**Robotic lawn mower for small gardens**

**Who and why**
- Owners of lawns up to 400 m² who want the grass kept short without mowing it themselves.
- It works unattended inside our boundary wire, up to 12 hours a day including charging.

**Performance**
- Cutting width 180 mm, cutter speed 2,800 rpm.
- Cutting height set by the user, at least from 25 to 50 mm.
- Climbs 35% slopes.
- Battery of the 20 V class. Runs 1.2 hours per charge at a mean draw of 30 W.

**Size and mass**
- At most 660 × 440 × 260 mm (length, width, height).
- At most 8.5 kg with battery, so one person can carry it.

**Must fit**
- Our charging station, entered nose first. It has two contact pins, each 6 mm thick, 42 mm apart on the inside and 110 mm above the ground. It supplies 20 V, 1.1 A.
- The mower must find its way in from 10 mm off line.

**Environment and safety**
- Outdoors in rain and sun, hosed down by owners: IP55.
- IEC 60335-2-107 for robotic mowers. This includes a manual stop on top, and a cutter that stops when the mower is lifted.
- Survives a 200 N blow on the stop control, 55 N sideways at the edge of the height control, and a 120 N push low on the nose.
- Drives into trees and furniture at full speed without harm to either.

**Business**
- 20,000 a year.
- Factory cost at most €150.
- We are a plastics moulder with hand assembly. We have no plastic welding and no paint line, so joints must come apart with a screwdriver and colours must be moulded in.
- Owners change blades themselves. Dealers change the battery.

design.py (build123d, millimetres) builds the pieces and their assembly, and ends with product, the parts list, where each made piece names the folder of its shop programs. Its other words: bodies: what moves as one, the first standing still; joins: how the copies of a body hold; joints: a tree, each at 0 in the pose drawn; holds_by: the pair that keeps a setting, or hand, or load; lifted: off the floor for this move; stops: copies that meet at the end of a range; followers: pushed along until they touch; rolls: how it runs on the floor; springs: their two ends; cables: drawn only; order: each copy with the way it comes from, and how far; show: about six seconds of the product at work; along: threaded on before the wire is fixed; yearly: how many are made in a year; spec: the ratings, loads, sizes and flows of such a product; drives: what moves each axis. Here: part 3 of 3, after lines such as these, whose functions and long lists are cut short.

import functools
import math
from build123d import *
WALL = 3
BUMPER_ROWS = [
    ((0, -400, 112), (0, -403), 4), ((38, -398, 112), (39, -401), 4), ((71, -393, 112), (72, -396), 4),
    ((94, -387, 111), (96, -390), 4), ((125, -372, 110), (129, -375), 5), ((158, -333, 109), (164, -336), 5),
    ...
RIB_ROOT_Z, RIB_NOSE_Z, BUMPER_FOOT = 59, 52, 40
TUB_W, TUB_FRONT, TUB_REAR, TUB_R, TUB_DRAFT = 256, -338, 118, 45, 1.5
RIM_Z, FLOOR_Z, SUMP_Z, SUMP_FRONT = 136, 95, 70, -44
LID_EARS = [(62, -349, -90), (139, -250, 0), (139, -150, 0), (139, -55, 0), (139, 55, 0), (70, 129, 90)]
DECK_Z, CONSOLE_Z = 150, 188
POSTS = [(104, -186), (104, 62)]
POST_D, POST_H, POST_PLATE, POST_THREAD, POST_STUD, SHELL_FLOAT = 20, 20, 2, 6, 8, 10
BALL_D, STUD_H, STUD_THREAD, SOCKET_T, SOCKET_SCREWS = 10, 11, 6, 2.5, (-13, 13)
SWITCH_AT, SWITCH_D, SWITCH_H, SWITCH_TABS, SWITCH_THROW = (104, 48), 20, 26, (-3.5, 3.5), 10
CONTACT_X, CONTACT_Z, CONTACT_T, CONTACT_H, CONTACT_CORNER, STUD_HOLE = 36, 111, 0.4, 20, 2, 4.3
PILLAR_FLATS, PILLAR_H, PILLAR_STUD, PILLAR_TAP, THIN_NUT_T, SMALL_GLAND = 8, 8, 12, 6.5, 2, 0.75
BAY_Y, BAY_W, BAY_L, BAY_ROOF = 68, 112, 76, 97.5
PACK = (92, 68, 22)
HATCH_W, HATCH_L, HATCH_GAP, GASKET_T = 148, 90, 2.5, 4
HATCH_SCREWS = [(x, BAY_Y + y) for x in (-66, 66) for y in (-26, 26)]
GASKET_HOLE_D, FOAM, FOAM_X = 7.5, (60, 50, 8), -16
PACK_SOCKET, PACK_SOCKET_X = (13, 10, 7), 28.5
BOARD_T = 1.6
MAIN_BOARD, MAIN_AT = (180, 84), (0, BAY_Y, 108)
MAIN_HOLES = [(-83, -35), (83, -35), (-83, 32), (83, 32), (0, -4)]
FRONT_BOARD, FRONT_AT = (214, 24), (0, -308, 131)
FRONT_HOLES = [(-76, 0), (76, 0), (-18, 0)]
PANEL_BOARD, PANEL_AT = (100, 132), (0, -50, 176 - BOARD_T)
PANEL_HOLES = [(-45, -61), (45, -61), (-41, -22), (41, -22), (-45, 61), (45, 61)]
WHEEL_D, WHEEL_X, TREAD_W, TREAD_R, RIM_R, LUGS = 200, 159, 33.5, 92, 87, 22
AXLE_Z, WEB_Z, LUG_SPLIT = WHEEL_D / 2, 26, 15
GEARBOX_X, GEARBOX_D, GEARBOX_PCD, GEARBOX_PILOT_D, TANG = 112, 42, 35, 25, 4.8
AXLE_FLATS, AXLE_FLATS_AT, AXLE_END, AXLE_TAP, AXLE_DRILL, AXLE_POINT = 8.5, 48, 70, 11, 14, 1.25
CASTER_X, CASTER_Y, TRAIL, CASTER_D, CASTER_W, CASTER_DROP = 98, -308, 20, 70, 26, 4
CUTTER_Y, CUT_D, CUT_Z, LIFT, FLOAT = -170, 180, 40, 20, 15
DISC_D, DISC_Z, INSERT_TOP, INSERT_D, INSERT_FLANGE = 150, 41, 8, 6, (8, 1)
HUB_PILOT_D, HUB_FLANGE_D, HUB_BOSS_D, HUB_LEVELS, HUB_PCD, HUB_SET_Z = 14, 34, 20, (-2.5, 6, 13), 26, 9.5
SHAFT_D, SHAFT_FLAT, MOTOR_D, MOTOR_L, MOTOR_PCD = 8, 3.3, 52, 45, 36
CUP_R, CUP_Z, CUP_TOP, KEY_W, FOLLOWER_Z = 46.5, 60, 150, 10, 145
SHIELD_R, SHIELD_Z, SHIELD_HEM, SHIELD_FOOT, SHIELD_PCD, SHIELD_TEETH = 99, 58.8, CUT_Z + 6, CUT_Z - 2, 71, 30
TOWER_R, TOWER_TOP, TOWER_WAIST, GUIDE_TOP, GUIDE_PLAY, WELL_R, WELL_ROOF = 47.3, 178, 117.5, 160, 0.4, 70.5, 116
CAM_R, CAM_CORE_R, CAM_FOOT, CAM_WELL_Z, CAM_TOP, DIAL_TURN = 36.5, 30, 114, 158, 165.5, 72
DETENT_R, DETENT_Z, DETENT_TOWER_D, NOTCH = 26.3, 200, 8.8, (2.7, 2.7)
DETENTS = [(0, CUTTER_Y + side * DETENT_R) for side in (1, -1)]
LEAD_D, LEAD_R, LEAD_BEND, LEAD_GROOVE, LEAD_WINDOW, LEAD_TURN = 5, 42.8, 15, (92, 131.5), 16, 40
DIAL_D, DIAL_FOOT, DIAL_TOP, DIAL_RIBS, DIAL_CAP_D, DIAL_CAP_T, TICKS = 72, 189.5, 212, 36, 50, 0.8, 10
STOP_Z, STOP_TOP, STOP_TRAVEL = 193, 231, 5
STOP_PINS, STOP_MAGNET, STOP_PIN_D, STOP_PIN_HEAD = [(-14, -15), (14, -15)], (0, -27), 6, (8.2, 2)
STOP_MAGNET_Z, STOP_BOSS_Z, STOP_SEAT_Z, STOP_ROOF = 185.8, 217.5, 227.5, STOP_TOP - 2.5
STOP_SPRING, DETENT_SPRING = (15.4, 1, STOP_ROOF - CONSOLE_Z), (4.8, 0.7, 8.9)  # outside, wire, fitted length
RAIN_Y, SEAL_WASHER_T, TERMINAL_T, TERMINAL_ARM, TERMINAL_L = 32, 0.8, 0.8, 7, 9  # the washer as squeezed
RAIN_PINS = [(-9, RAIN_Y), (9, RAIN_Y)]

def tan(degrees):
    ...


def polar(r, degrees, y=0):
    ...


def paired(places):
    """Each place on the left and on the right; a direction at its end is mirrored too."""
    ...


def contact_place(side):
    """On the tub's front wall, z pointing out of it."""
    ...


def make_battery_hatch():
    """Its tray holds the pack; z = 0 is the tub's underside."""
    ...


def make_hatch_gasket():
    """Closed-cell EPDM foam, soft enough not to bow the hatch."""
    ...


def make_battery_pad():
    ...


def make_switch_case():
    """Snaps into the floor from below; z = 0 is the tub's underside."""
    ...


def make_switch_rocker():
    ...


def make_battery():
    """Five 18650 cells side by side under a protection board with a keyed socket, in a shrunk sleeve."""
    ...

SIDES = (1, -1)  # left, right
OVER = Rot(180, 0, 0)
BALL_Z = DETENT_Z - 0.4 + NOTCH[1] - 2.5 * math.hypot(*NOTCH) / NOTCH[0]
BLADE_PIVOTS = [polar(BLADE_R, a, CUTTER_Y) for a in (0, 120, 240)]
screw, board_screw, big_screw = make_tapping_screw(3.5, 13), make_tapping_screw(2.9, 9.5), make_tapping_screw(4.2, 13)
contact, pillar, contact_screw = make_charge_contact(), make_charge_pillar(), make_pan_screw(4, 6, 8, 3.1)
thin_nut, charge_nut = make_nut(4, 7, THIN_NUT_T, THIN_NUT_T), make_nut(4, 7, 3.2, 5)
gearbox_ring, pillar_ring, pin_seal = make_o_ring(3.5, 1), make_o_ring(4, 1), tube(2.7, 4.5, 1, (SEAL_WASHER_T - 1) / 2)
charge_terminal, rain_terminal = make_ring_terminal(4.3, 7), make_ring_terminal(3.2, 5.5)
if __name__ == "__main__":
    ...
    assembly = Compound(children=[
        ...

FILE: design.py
        *[Pos(*at) * Pos(x, y, BOARD_T) * board_screw for at, holes in ((MAIN_AT, MAIN_HOLES), (FRONT_AT, FRONT_HOLES)) for x, y in holes],  # Board screw
        *[Pos(*PANEL_AT) * Pos(x, y) * OVER * board_screw for x, y in PANEL_HOLES],  # Display screw
        *[contact_place(s) * pillar for s in SIDES],  # Charge pillar
        *[contact_place(s) * Pos(0, 0, -SMALL_GLAND / 2) * pillar_ring for s in SIDES],  # Pillar O-ring
        *[contact_place(s) * Pos(0, 0, PILLAR_H) * contact for s in SIDES],  # Charge contact
        *[contact_place(s) * Pos(0, 0, PILLAR_H + CONTACT_T) * contact_screw for s in SIDES],  # Contact screw with thread lock
        *[contact_place(s) * Pos(0, 0, -WALL) * OVER * Rot(0, 0, 90) * thin_nut for s in SIDES],  # Pillar nut
        *[contact_place(s) * Pos(0, 0, -WALL - THIN_NUT_T) * OVER * Rot(0, 0, 90 * s) * charge_terminal for s in SIDES],  # Charge terminal
        *[contact_place(s) * Pos(0, 0, -WALL - THIN_NUT_T - TERMINAL_T) * OVER * Rot(0, 0, 90) * charge_nut for s in SIDES],  # Charge nut
        Pos(*SWITCH_AT, SUMP_Z) * make_switch_case(),  # Main switch-1
        Pos(*SWITCH_AT, SUMP_Z) * Rot(-SWITCH_THROW, 0, 0) * make_switch_rocker(),  # Switch rocker-1
        Pos(0, BAY_Y, SUMP_Z) * make_battery(),  # Battery-1
        Pos(FOAM_X, BAY_Y, BAY_ROOF - FOAM[2]) * make_battery_pad(),  # Battery pad-1
        Pos(0, BAY_Y, SUMP_Z - (HATCH_GAP + GASKET_T) / 2) * make_hatch_gasket(),  # Hatch gasket-1
        Pos(0, BAY_Y, SUMP_Z) * make_battery_hatch(),  # Battery hatch-1
        *[Pos(*at, SUMP_Z - HATCH_GAP - WALL) * OVER * screw for at in HATCH_SCREWS],  # Hatch screw
    ])


def copies(name, *numbers):
    """One copy, or the run of copies from the first number to the second."""
    return [f"{name}-{k}" for k in range(numbers[0], numbers[-1] + 1)]


def made(name, material, finish, **more):
    return {name: {"folder": name.lower().replace(" with thread lock", "").replace(" ", "_"), "material": material, "finish": finish, **more}}


def bought(what, *names, finish="stainless steel", **more):
    return {name: {"bought": what, "finish": finish, **more} for name in names}


def tapped(d, pitch, places, z0, z1):
    return [{"male": False, "d": d, "pitch": pitch, "from": [x, y, z0], "to": [x, y, z1]} for x, y in places]


def studded(d, pitch, length):
    return [{"male": True, "d": d, "pitch": pitch, "from": [0, 0, 0], "to": [0, 0, -length]}]


def pan_screw(d, pitch, length, grams, *names):
    return bought(f"pan head screw ISO 7045, M{d} x {length}, cross recess", *names, material="stainless steel 304", grams=grams, threads=studded(d, pitch, length))


def put(names, way=(0, 0, 1), travel=40):
    return {"put": [names] if isinstance(names, str) else names, "from": list(way), "travel": travel}


def lead(d, finish, *way):
    """A cable through (point, direction) on the chassis, or (point, direction, body)."""
    return {"d": d, "finish": finish, "through": [[p[2] if len(p) > 2 else "chassis", list(p[0]), list(p[1])] for p in way]}


LIME, BLACK = "#b5dc4a plastic", "#1d1e23 plastic"
U, D, AFT, FORE, LEFT, RIGHT = (0, 0, 1), (0, 0, -1), (0, 1, 0), (0, -1, 0), (1, 0, 0), (-1, 0, 0)
WALL_NORMAL = (0, -1, -tan(TUB_DRAFT))
GEARMOTOR = "geared DC motor 42 mm, brushed, 18 V 12 W, 130:1, 33 rpm, 2 N m, with Hall encoder and suppression capacitors"
CUTTER_MOTOR = "brushless motor 52 mm, 18 V 45 W, 2800 rpm, 0.15 N m, with Hall sensors, two ball bearings, face seal and shaft seal"
MOUNT = "bonded rubber mount 20 x 20, 45 Shore A, M6 hole, M6 x 8 stud with nylon locking patch"
MAIN_SWITCH = "round rocker switch for a 20 mm hole, on-off, 16 A at 24 V DC, IP65 with panel seal and 6.3 mm tabs"
HANDS = ((1, "left", 1), (2, "right", -1))
MAIN_TOP, FRONT_TOP = MAIN_AT[2] + BOARD_T, FRONT_AT[2] + BOARD_T
# Sockets on the boards, in each board's own coordinates
MAIN_SOCKETS = {"battery": (80, 0), "charge": (80, 18), "cutter": (58, -35), "halls": (72.5, -35), "left": (26, -35), "right": (-26, -35), "sensor": (-60, -35), "display": (-80, 0)}
FRONT_SOCKET, PANEL_SOCKET, RAIN_SOCKET = (-38, 6), (-22, 58), (18, 58)


def socket(name):
    return MAIN_SOCKETS[name][0], BAY_Y + MAIN_SOCKETS[name][1], MAIN_TOP


def pack_pole(y):
    return PACK_SOCKET_X + PACK_SOCKET[0] / 2, BAY_Y + y, SUMP_Z + PACK[2] + PACK_SOCKET[2] / 2


def switch_tab(k):
    return SWITCH_AT[0], SWITCH_AT[1] + SWITCH_TABS[k], SUMP_Z + SWITCH_H


def cutter_lead_way():
    """Out of the motor, up the groove of the cup, and away in two bends of one radius."""
    over, z = Vector(LEAD_R, CUTTER_Y) + Vector(polar(LEAD_BEND, LEAD_TURN)), LEAD_GROOVE[1] + LEAD_BEND
    aft = over + Vector(polar(LEAD_BEND, LEAD_TURN + 90)) + Vector(LEAD_BEND, 0)
    return [((MOTOR_D / 2, CUTTER_Y, CUP_Z + 9), LEFT, "carrier"), ((LEAD_R, CUTTER_Y, CUP_Z + 26), U, "carrier"), ((LEAD_R, CUTTER_Y, LEAD_GROOVE[1]), U, "carrier"),
            ((over.X, over.Y, z), (*polar(1, LEAD_TURN), 0), "carrier"), ((aft.X, aft.Y, z), AFT, "carrier")]


def drive_steps(k, side):
    out, back = (side, 0, 0), (-side, 0, 0)
    bearing = lambda n: [f"Bearing outer ring-{n}", f"Bearing inner ring-{n}"]
    return [{"group": f"drive {k}", "steps": [
        {"put": [f"Axle housing-{k}"]}, {"group": f"axle {k}", "steps": [{"put": [f"Wheel axle-{k}"]}, put(bearing(2 * k - 1), out, 70)]}, put(f"@axle {k}", back, 80),
        put(bearing(2 * k), out, 50), put(f"Axle circlip-{k}", out), put(f"Lip seal-{k}", out), put(copies("Gearbox O-ring", 4 * k - 3, 4 * k), back),
        put(f"Housing O-ring-{k}", back), put([f"Wheel gearmotor-{k}", f"Gearmotor output-{k}"], back), put(copies("Gearbox screw with thread seal", 4 * k - 3, 4 * k), out, 50)]},
        put(f"@drive {k}", out, 140), put(copies("Housing screw", 4 * k - 3, 4 * k), out)]


def caster_steps(k):
    return [{"group": f"caster {k}", "steps": [{"put": [f"Caster fork-{k}"]}, put(f"Caster stem-{k}"), put(f"Caster bush-{k}"), put(f"Stem clip-{k}", AFT, 15), put(f"Lift magnet-{k}"),
                                               put(f"Caster wheel-{k}", D, 60), put(f"Caster pin-{k}", RIGHT, 50), put(f"Pin clip-{k}", D, 15)]},
            put(f"@caster {k}", D, 60), put(f"Caster screw-{k}", D, 20)]


def wheel_steps(k, side):
    out = (side, 0, 0)
    return [{"group": f"wheel {k}", "steps": [{"put": [f"Wheel centre-{k}"]}, {"put": [f"Tread-{k}"], "in_place": "poured"}]},  # moulded over the centre
            put(f"@wheel {k}", out, 50),
            put(f"Wheel washer-{k}", out), put(f"Wheel screw with thread lock-{k}", out), put(f"Wheel cover-{k}", out)]


product = {
    "name": "Robotic lawn mower",
    "yearly": 20000,
    "pieces": {
        **made("Top shell", "ASA", LIME), **made("Bumper skirt", "PP", BLACK), **made("Rear trim", "PP", BLACK),
        **made("Chassis tub", "PP-GF30", BLACK), **made("Chassis lid", "ASA", BLACK), **made("Lid seal", "foam", "black foam"),
        **made("Battery hatch", "PP-GF30", BLACK), **made("Hatch gasket", "foam", "black foam"), **made("Battery pad", "foam", "dark grey foam"),
        **made("Axle housing", "PBT-GF30", BLACK), **made("Wheel axle", "stainless steel 303", "stainless steel", threads=tapped(5, 0.8, [(0, 0)], AXLE_END, AXLE_END - AXLE_TAP)),
        **made("Wheel centre", "PP-GF30", LIME), **made("Tread", "TPE", "black rubber"), **made("Wheel cover", "PP", BLACK),
        **made("Caster fork", "PA6-GF30", BLACK), **made("Caster wheel", "PP", BLACK), **made("Caster bush", "acetal (POM)", "white plastic"),
        **made("Caster stem", "stainless steel 304", "stainless steel"), **made("Caster pin", "stainless steel 304", "stainless steel"),
        **made("Ball socket", "acetal (POM)", "white plastic"), **made("Breather filter", "felt", "white felt"), **made("Breather hood", "ASA", BLACK),
        **made("Cam bridge", "PP-GF30", BLACK), **made("Dial spindle", "acetal (POM)", "white plastic"),
        **made("Motor cup", "acetal (POM)", BLACK), **made("Height cam", "acetal (POM)", "white plastic"), **made("Cutter bellows", "rubber EPDM", "black rubber"),
        **made("Blade shield", "PP-GF30", BLACK), **made("Cutter hub", "aluminium 6061-T6", "aluminium", threads=[
            *tapped(4, 0.7, [polar(HUB_PCD / 2, a) for a in (60, 180, 300)], 0, HUB_LEVELS[1]),
            {"male": False, "d": 4, "pitch": 0.7, "from": [HUB_BOSS_D / 2, 0, HUB_SET_Z], "to": [SHAFT_D / 2, 0, HUB_SET_Z]}]), **made("Blade disc", "PA6-GF30", BLACK),
        **made("Blade", "stainless steel 420", "stainless steel"), **made("Blade screw with thread lock", "stainless steel 304", "stainless steel"),
        **made("Height dial", "ASA", LIME), **made("Dial cap", "PC", LIME), **made("Detent spring", "stainless steel 304", "stainless steel"),
        **made("Stop button", "ASA", "#c8242c plastic"), **made("Stop spring", "stainless steel 304", "stainless steel"), **made("Stop pin", "stainless steel 304", "stainless steel"),
        **made("Display window", "PC", "clear"), **made("Keypad", "silicone", "dark grey rubber"), **made("Charge contact", "phosphor bronze", "nickel", flexible=True),
        **made("Main board", "FR4", "green plastic"), **made("Sensor board", "FR4", "green plastic"), **made("Display board", "FR4", "green plastic"),
        **bought(GEARMOTOR, "Wheel gearmotor", finish="zinc steel", grams=520, threads=tapped(3, 0.5, [polar(GEARBOX_PCD / 2, a) for a in range(45, 360, 90)], 0, -8)),
        **bought(GEARMOTOR, "Gearmotor output", finish="steel", grams=9),
        **bought(CUTTER_MOTOR, "Cutter motor", finish="aluminium", grams=430, threads=tapped(4, 0.7, [polar(MOTOR_PCD / 2, a) for a in range(0, 360, 90)], 0, 7)),
        **bought(CUTTER_MOTOR, "Cutter rotor", grams=24),
        **bought("Li-ion battery pack 18 V (20 V max) 2.5 Ah 45 Wh, five 18650 power-tool cells with 15 A protection board, balancer, thermistor and keyed three-pole socket", "Battery", finish="blue plastic", grams=300),
        **bought(MOUNT, "Rubber post", finish="black rubber", material="rubber EPDM", grams=12, threads=studded(POST_THREAD, 1, POST_STUD)),
        **bought(MOUNT, "Post cap", material="stainless steel 304", grams=6, threads=tapped(POST_THREAD, 1, [(0, 0)], POST_H, POST_H - STUD_THREAD - 1)),
        **bought("ball stud DIN 71803, 10 mm ball, M6 x 6", "Ball stud with thread lock", material="stainless steel 304", grams=7, threads=studded(POST_THREAD, 1, STUD_THREAD)),
        **bought(MAIN_SWITCH, "Main switch", finish="black plastic", material="PA6", grams=6), **bought(MAIN_SWITCH, "Switch rocker", finish="red plastic", material="PA6", grams=1),
        **bought("hexagon spacer M4 x 8, 8 across flats, male-female with a 12 mm stud, nickel-plated", "Charge pillar", finish="nickel", material="brass C360", grams=4,
                 threads=studded(4, 0.7, PILLAR_STUD) + tapped(4, 0.7, [(0, 0)], PILLAR_H, PILLAR_H - PILLAR_TAP)),
        **bought("flanged heat-set insert M4 x 8 for a 6 mm hole", "Blade insert", finish="brass", material="brass C360", grams=1.2, threads=tapped(4, 0.7, [(0, 0)], 0, INSERT_TOP)),
        **bought("radial shaft seal 12 x 25 x 5, stainless spring", "Lip seal", finish="black rubber", material="rubber NBR", grams=3),
        **bought("circlip DIN 471 12 x 1", "Axle circlip", material="stainless steel 420", grams=0.5, flexible=True),
        **bought("sealed ball bearing 6901-2RS, 12 x 24 x 6", "Bearing outer ring", "Bearing inner ring", finish="steel", material="bearing steel 100Cr6", grams=5),
        **bought("ORING 47x2", "Housing O-ring", finish="black rubber"), **bought("ORING 11x1.5", "Dial O-ring", finish="black rubber"),
        **bought("ORING 3.5x1", "Gearbox O-ring", finish="black rubber"), **bought("ORING 4x1", "Pillar O-ring", finish="black rubber"),
        **bought("TAPPING 3.5x13", "Lid screw", "Caster screw", "Housing screw", "Shield screw", "Hatch screw"),
        **bought("TAPPING 2.9x9.5", "Board screw", "Display screw", "Bridge screw", "Hood screw"), **bought("TAPPING 4.2x13", "Skirt screw", "Socket screw", "Dial screw"),
        **pan_screw(3, 0.5, 10, 0.9, "Gearbox screw with thread seal"), **pan_screw(5, 0.8, 12, 3.3, "Wheel screw with thread lock"), **bought("INSERT M6x8", "Post insert", finish="brass"),
        **pan_screw(4, 0.7, 8, 1.5, "Motor screw with thread seal", "Disc screw with thread lock"),
        **bought("slotted set screw ISO 4766, M4 x 6, flat point", "Set screw with thread lock", material="stainless steel 304", grams=0.5, threads=studded(4, 0.7, 6)),
        **pan_screw(4, 0.7, 6, 1.3, "Contact screw with thread lock"), **bought("ISO4035 M4", "Pillar nut"), **bought("ISO10511 M4", "Charge nut"),
        **pan_screw(3, 0.5, 8, 0.8, "Rain pin"), **bought("ISO10511 M3", "Rain pin nut"),
        **bought("sealing washer 2.7 x 4.5 x 1", "Rain pin seal", finish="black rubber", material="rubber EPDM", grams=0.1),
        **bought("ISO7089 M5", "Wheel washer"), **bought("DIN6799 9", "Cam clip"), **bought("DIN6799 7", "Stem clip"), **bought("DIN6799 5", "Pin clip"),
        **bought("grooved pin 5 x 18, grooved over its outer third", "Follower pin", material="stainless steel 303", grams=2.8),  # its ridges are left undrawn
        **bought("blanking plug for a 9 mm hole", "Blanking plug", finish="black rubber", material="rubber EPDM", grams=0.5),
        **bought("angled ring terminal M4", "Charge terminal", finish="tin", material="copper", grams=0.8),
        **bought("angled ring terminal M3", "Rain terminal", finish="tin", material="copper", grams=0.6),
        **bought("BALL 5", "Detent ball"),
        **bought("MAGNET 10x5", "Collision magnet", finish="nickel"), **bought("MAGNET 6x3", "Lift magnet", "Stop magnet", finish="nickel"),
    },

    "bodies": {
        "chassis": ["Chassis tub-1"],
        "shell": ["Top shell-1", "Bumper skirt-1", "Rear trim-1", "Collision magnet-1", *copies("Skirt screw", 1, 12), *copies("Ball socket", 1, 4), *copies("Socket screw", 1, 8),
                  *copies("Ball stud with thread lock", 1, 4), *copies("Post cap", 1, 4)],
        **{f"{hand} wheel": [f"{name}-{k}" for name in ("Gearmotor output", "Wheel axle", "Axle circlip", "Wheel centre", "Tread", "Wheel cover", "Wheel washer", "Wheel screw with thread lock")]
           + copies("Bearing inner ring", 2 * k - 1, 2 * k) for k, hand, _ in HANDS},
        **{f"{hand} caster": [f"{name}-{k}" for name in ("Caster fork", "Caster stem", "Stem clip", "Lift magnet", "Caster pin", "Pin clip")] for k, hand, _ in HANDS},
        **{f"{hand} caster wheel": [f"Caster wheel-{k}"] for k, hand, _ in HANDS},
        "carrier": ["Motor cup-1", "Cutter motor-1", "Blade shield-1", *copies("Follower pin", 1, 2), *copies("Motor screw with thread seal", 1, 4), *copies("Shield screw", 1, 4)],
        "cutter": ["Cutter rotor-1", "Cutter hub-1", "Set screw with thread lock-1", "Blade disc-1", *copies("Disc screw with thread lock", 1, 3), *copies("Blade insert", 1, 3),
                   *copies("Blade screw with thread lock", 1, 3)],
        **{f"blade {k}": [f"Blade-{k}"] for k in (1, 2, 3)},
        "dial": ["Height cam-1", "Cam clip-1", "Dial spindle-1", "Height dial-1", "Dial screw-1", "Dial cap-1"],
        **{f"detent {k}": [f"Detent ball-{k}"] for k in (1, 2)},
        "stop button": ["Stop button-1", "Stop magnet-1", *copies("Stop pin", 1, 2)],
        "rocker": ["Switch rocker-1"],
    },
    "joins": [
        *([f"Bearing outer ring-{n}", f"Axle housing-{(n + 1) // 2}", "press"] for n in range(1, 5)),
        *([f"Bearing inner ring-{n}", f"Wheel axle-{(n + 1) // 2}", "press"] for n in range(1, 5)),
        *([f"Post insert-{n}", "Chassis lid-1", "press"] for n in range(1, 5)),  # the inserts are knurled and set with heat, here and in the disc
        *([f"Ball stud with thread lock-{n}", f"Ball socket-{n}", "snap"] for n in range(1, 5)),
        *([f"Blade insert-{n}", "Blade disc-1", "press"] for n in range(1, 4)),
        *(join for k in (1, 2) for join in (
            [f"Lip seal-{k}", f"Axle housing-{k}", "press"], [f"Axle circlip-{k}", f"Wheel axle-{k}", "snap"], [f"Tread-{k}", f"Wheel centre-{k}", "overmould"],
            [f"Wheel cover-{k}", f"Wheel centre-{k}", "snap"], [f"Caster stem-{k}", f"Caster fork-{k}", "press"], [f"Lift magnet-{k}", f"Caster stem-{k}", "glue"],
            [f"Stem clip-{k}", f"Caster stem-{k}", "snap"], [f"Pin clip-{k}", f"Caster pin-{k}", "snap"], [f"Follower pin-{k}", "Motor cup-1", "press"],
            [f"Stop pin-{k}", "Stop button-1", "press"], [f"Blanking plug-{k}", "Chassis lid-1", "press"])),
        ["Cam clip-1", "Height cam-1", "snap"], ["Main switch-1", "Chassis tub-1", "snap"],
        ["Collision magnet-1", "Top shell-1", "glue"], ["Stop magnet-1", "Stop button-1", "glue"], ["Dial cap-1", "Height dial-1", "glue"],
        ["Breather filter-1", "Chassis lid-1", "glue"], ["Display window-1", "Chassis lid-1", "glue"], ["Battery pad-1", "Chassis tub-1", "press"],
        ["Cutter bellows-1", "Chassis tub-1", "press"],  # its cuff is squeezed in a ring groove, its flange's bead between cup and shield
    ],
    "joints": [
        *({"name": f"{hand} wheel", "type": "hinge", "on": "chassis", "moves": f"{hand} wheel", "at": [side * WHEEL_X, 0, AXLE_Z], "axis": [1, 0, 0]} for _, hand, side in HANDS),
        # The ground holds each caster up against its bush; when the nose is lifted it drops, and its magnet leaves the lift sensor
        *({"name": f"{hand} caster", "type": "turn-slide", "on": "chassis", "moves": f"{hand} caster", "at": [side * CASTER_X, CASTER_Y, FLOOR_Z], "axis": [0, 0, 1],
           "range": {"slide": [-CASTER_DROP, 0]}, "lifted": True, "holds_by": "load"} for _, hand, side in HANDS),
        *({"name": f"{hand} caster wheel", "type": "hinge", "on": f"{hand} caster", "moves": f"{hand} caster wheel", "at": [side * CASTER_X, CASTER_Y + TRAIL, CASTER_D / 2], "axis": [1, 0, 0]}
          for _, hand, side in HANDS),
        {"name": "height dial", "type": "hinge", "on": "chassis", "moves": "dial", "at": [0, CUTTER_Y, CONSOLE_Z], "axis": [0, 0, -1], "range": [-DIAL_TURN, DIAL_TURN],
         "holds_by": ["Detent ball-1", "Height dial-1"]},  # both balls hold it, with 0.55 N m against the carrier's 0.17
        *({"name": f"detent {k}", "type": "slide", "on": "chassis", "moves": f"detent {k}", "at": [*at, BALL_Z], "axis": [0, 0, 1], "range": [-1.5, 0]} for k, at in enumerate(DETENTS, 1)),
        # The cam sets 20 to 60 mm; from any setting the carrier can float up to the lid
        {"name": "cutting height", "type": "slide", "on": "chassis", "moves": "carrier", "at": [0, CUTTER_Y, WELL_ROOF], "axis": [0, 0, 1], "range": [-LIFT, LIFT + FLOAT]},
        {"name": "cutter", "type": "hinge", "on": "carrier", "moves": "cutter", "at": [0, CUTTER_Y, CUP_Z], "axis": [0, 0, 1]},
        *({"name": f"blade {k + 1}", "type": "hinge", "on": "cutter", "moves": f"blade {k + 1}", "at": [*at, CUT_Z], "axis": [0, 0, 1]} for k, at in enumerate(BLADE_PIVOTS)),
        {"name": "stop button", "type": "slide", "on": "chassis", "moves": "stop button", "at": [*STOP_PINS[0], CONSOLE_Z], "axis": [0, 0, -1], "range": [0, STOP_TRAVEL]},
        {"name": "main switch", "type": "hinge", "on": "chassis", "moves": "rocker", "at": [*SWITCH_AT, SUMP_Z], "axis": [1, 0, 0], "range": [0, 2 * SWITCH_THROW],
         "holds_by": ["Switch rocker-1", "Main switch-1"]},
        {"name": "shell float", "type": "slide", "on": "chassis", "moves": "shell", "at": [*POSTS[0], DECK_Z + POST_H - POST_PLATE], "axis": [0, 1, 0], "range": [-SHELL_FLOAT, SHELL_FLOAT]},
    ],
    "stops": [
        *({"joint": "height dial", "at": at, "between": ["Height dial-1", "Chassis lid-1"]} for at in (-DIAL_TURN, DIAL_TURN)),
        {"joint": "stop button", "at": 0, "between": ["Stop pin-1", "Chassis lid-1"]}, {"joint": "stop button", "at": STOP_TRAVEL, "between": ["Stop button-1", "Chassis lid-1"]},
    ],
    # Both pins rest on the cam, each on its own ramp
    "followers": [{"joint": "cutting height", "between": ["Follower pin-1", "Height cam-1"], "toward": -1},
                  *({"joint": f"detent {k}", "between": [f"Detent ball-{k}", "Height dial-1"], "toward": 1} for k in (1, 2))],
    "springs": [
        *({"copy": f"Detent spring-{k}", "from": ["chassis", [*at, CONSOLE_Z]], "to": [f"detent {k}", [*at, CONSOLE_Z + DETENT_SPRING[2]]]} for k, at in enumerate(DETENTS, 1)),
        *({"copy": f"Stop spring-{k + 1}", "from": ["chassis", [*at, CONSOLE_Z]], "to": ["stop button", [*at, STOP_ROOF]]} for k, at in enumerate(STOP_PINS)),
        *({"copy": f"Rubber post-{k}", "from": ["chassis", [*at, DECK_Z]], "to": ["shell", [*at, DECK_Z + POST_H - POST_PLATE]]} for k, at in enumerate(paired(POSTS), 1)),
        {"copy": "Cutter bellows-1", "from": ["chassis", [0, CUTTER_Y, WELL_ROOF]], "to": ["carrier", [0, CUTTER_Y, SHIELD_Z]]},
    ],
    "drives": [
        *({"joint": f"{hand} wheel", "by": [f"Wheel gearmotor-{k}", f"Gearmotor output-{k}"], "rated": 2, "peak": 4, "speed": 198} for k, hand, _ in HANDS),
        {"joint": "cutter", "by": ["Cutter motor-1", "Cutter rotor-1"], "rated": 0.15, "peak": 0.3, "speed": 16800},
    ],
    "rolls": {"along": [0, -1, 0], "wheels": [wheel for k, hand, _ in HANDS for wheel in ([f"{hand} wheel", f"Tread-{k}"], [f"{hand} caster wheel", f"Caster wheel-{k}"])]},
    # Rails: the pack gives 18 V, 15 A at most, through the main switch and a 10 A fuse on the main board; all drives at their peak take 9 A, the rest 0.2 A.
    #   From it come 12 V, 30 mA for the gate drivers and 3.3 V, 0.5 A. The station gives 20 V, 1.1 A through the nose contacts; the board's converter charges
    #   with 0.85 A up to 20.8 V, while the controller reads 5 to 45 C on the pack's thermistor. With the main switch off, the pack feeds nothing.
    # Stop button: two channels, each low to run. Either one cuts the cutter's rail and holds both wheel drivers in brake, without the controller.
    # Wheel gearmotors (0.9 A, 2 A peak) and their encoders: a DRV8871 each and the controller, by a six-core lead each.
    # Cutter motor (2.8 A, 5 A peak) and its Hall sensors: six MOSFETs on three gate drivers, with a shunt and a comparator that chops at 5 A; by a 5 mm lead
    #   (3 x 0.5 and 5 x 0.14 mm2) with a loop for the height travel, which forks to two plugs.
    # Boundary coils, lift and collision sensors: sensor board, by an eight-core lead. Stop sensors, keys, display and radio: display board, by a six-core one,
    #   long enough to lay the lid beside the tub; the rain pins end there.
    "cables": [
        lead(2.4, "red rubber", (pack_pole(-3), LEFT), ((56, BAY_Y - 3, 104), LEFT), ((94, BAY_Y - 3, 104), LEFT), ((115, 44, 106), FORE), ((114, 30, 120), U),
             ((109, 37, 130), (-0.5, 1, 0)), ((104, 44.5, 116), D), (switch_tab(0), D)),
        lead(2.4, "red rubber", (switch_tab(1), U), ((104, 53, 122), U), ((92, 60, 134), (-1, 0.5, 0)), (socket("battery"), D)),
        lead(3.2, "black rubber", (pack_pole(2), LEFT), ((56, BAY_Y + 2, 104), LEFT), ((94, BAY_Y + 2, 104), LEFT), ((108, BAY_Y + 2, 118), U), ((94, BAY_Y + 2, 132), RIGHT), (socket("battery"), D)),
        *(lead(3.5, "black rubber", ((side * 26, 0, AXLE_Z + 16), U), ((side * 26, 16, 136), AFT), (socket(hand), D)) for _, hand, side in HANDS),
        lead(LEAD_D, "black rubber", *cutter_lead_way(), ((84, -95, 122), AFT), ((62, -40, 132), AFT), ((60, 12, 138), AFT), (socket("cutter"), D)),
        lead(2.5, "black rubber", ((60, 12, 138), AFT), (socket("halls"), D)),
        lead(3.5, "grey rubber", ((FRONT_SOCKET[0], FRONT_AT[1] + FRONT_SOCKET[1], FRONT_TOP), U), ((FRONT_SOCKET[0], -290, 141), AFT), ((-100, -230, 122), AFT), ((-100, -70, 122), AFT),
             ((-60, 14, 134), AFT), (socket("sensor"), D)),
        lead(3.5, "grey rubber", ((PANEL_SOCKET[0], PANEL_AT[1] + PANEL_SOCKET[1], PANEL_AT[2]), D), ((-38, 8, 152), RIGHT), ((-54, -10, 146), FORE), ((-54, -70, 132), FORE),
             ((-69, -86, 128), RIGHT), ((-84, -70, 128), AFT), ((-84, 0, 140), AFT), ((-80, 50, 134), AFT), (socket("display"), D)),
        *(lead(2, colour, ((side * CONTACT_X, TUB_FRONT + WALL + THIN_NUT_T + TERMINAL_L, CONTACT_Z + TERMINAL_ARM), AFT), ((side * CONTACT_X + 6, -296, 118), AFT), ((104 + side * 2, -240, 122), AFT), ((104 + side * 2, -70, 122), AFT),
               ((98 + side * 2, 0, 139), AFT), ((90 + side * 2, 60, 141), AFT), ((80, BAY_Y + MAIN_SOCKETS["charge"][1] + side * 1.3, MAIN_TOP), D))
          for side, colour in ((1, "red rubber"), (-1, "black rubber"))),
        *(lead(1.2, "black rubber", ((x + math.copysign(TERMINAL_ARM, x), y, CONSOLE_Z - WALL - TERMINAL_L), D), ((x / 2 + 9, 20, 164), FORE), ((RAIN_SOCKET[0] + x / 9, PANEL_AT[1] + RAIN_SOCKET[1], PANEL_AT[2]), U)) for x, y in RAIN_PINS),
    ],
    "order": [
        {"put": ["Chassis tub-1"]},
        *(step for k, _, side in HANDS for step in drive_steps(k, side) + caster_steps(k)),
        {"group": "cutter unit", "steps": [{"put": ["Motor cup-1"]}, put(["Cutter motor-1", "Cutter rotor-1"], U, 120), put(copies("Motor screw with thread seal", 1, 4), D),
                                           put("Cutter hub-1", D), put("Set screw with thread lock-1", LEFT)]},
        put("Cutter bellows-1", D, 80), put("@cutter unit", U, 150),
        {"group": "cam", "steps": [{"put": ["Height cam-1"]}, put("Cam bridge-1"), put("Cam clip-1", RIGHT, 30)]}, put("@cam", U, 80), put(copies("Bridge screw", 1, 2)),
        put("Follower pin-1", AFT), put("Follower pin-2", FORE), put("Blade shield-1", D), put(copies("Shield screw", 1, 4), D),
        put(copies("Pillar O-ring", 1, 2), FORE, 60), put(copies("Charge pillar", 1, 2), WALL_NORMAL, 60), put(copies("Pillar nut", 1, 2), AFT, 15),
        put(copies("Charge contact", 1, 2), D, 50), put(copies("Contact screw with thread lock", 1, 2), WALL_NORMAL, 60), put(["Main switch-1", "Switch rocker-1"], D),
        put(copies("Charge terminal", 1, 2), AFT, 15), put(copies("Charge nut", 1, 2), AFT, 15),
        put(["Main board-1", "Sensor board-1"]), put(copies("Board screw", 1, 8)), put("Lid seal-1"),
        {"group": "lid", "steps": [{"put": ["Chassis lid-1"]}, put(["Display window-1", "Breather filter-1", *copies("Rain pin seal", 1, 2)]), put(copies("Rain pin", 1, 2)),
                                   put(copies("Rain terminal", 1, 2), D, 60), put(copies("Rain pin nut", 1, 2), D, 60), put("Breather hood-1"), put(copies("Hood screw", 1, 2)),
                                   put("Dial spindle-1", D, 80), put(["Dial O-ring-1", *copies("Detent spring", 1, 2)]), put(copies("Detent ball", 1, 2)),
                                   put("Height dial-1"), put("Dial screw-1"), put("Dial cap-1"),
                                   put(copies("Stop spring", 1, 2)), {"group": "button", "steps": [{"put": ["Stop button-1"]}, put("Stop magnet-1", D)]}, put("@button", U, 50),
                                   put(copies("Stop pin", 1, 2), D, 100), put(copies("Blanking plug", 1, 2), D, 60),
                                   put("Keypad-1", D, 60), put("Display board-1", D, 60),
                                   put(copies("Display screw", 1, 6), D, 60), put(copies("Post insert", 1, 4)), put(copies("Rubber post", 1, 4) + copies("Post cap", 1, 4)),
                                   put(copies("Ball stud with thread lock", 1, 4))]},
        put("@lid", U, 90), put(copies("Lid screw", 1, 2 * len(LID_EARS))),
        put(["Battery pad-1", "Hatch gasket-1"], D), put("Battery-1", D), put("Battery hatch-1", D), put(copies("Hatch screw", 1, 4), D),
        {"group": "shell", "steps": [{"put": ["Top shell-1"]}, put("Collision magnet-1", D), put(copies("Ball socket", 1, 4), D, 80), put(copies("Socket screw", 1, 8), D, 80),
                                     put(["Bumper skirt-1", "Rear trim-1"], D), put(copies("Skirt screw", 1, 12), D, 120)]},
        put("@shell", U, 210),
        *(step for k, _, side in HANDS for step in wheel_steps(k, side)),
        {"group": "disc", "steps": [{"put": ["Blade disc-1"]}, put(copies("Blade insert", 1, 3), D)]}, put("@disc", D), put(copies("Disc screw with thread lock", 1, 3), D),
        put(copies("Blade", 1, 3), D), put(copies("Blade screw with thread lock", 1, 3), D),
    ],
    "show": [
        {"move": {"height dial": DIAL_TURN}, "seconds": 0.8},
        {"move": {"height dial": -DIAL_TURN / 2}, "seconds": 0.8},
        {"move": {"roll": 500, "cutter": 2160}, "seconds": 2, "steady": True},
        {"move": {"shell float": SHELL_FLOAT}, "seconds": 0.3},
        {"move": {"roll": 250, "cutter": 3600, "shell float": 0, "left caster.turn": 180, "right caster.turn": 180}, "seconds": 1.5},
        {"move": {"stop button": STOP_TRAVEL}, "seconds": 0.3},
        {"move": {"stop button": 0}, "seconds": 0.3},
    ],
    "spec": {"grams": 7500, "volts": 18, "watts": 30, "run_hours": 1.2, "ip": 55, "rpm": 2800, "use": "outdoor, wet",
             "loads": [{"on": "Height dial-1", "newtons": 55, "way": [0, 1, 0], "at": [DIAL_D / 2, CUTTER_Y, DETENT_Z]}, {"on": "Stop button-1", "newtons": 200, "way": [0, 0, -1]},
                       {"on": "Bumper skirt-1", "newtons": 120, "way": [0, 1, 0], "at": [0, BUMPER_ROWS[0][1][1], RIB_NOSE_Z]}]},
}
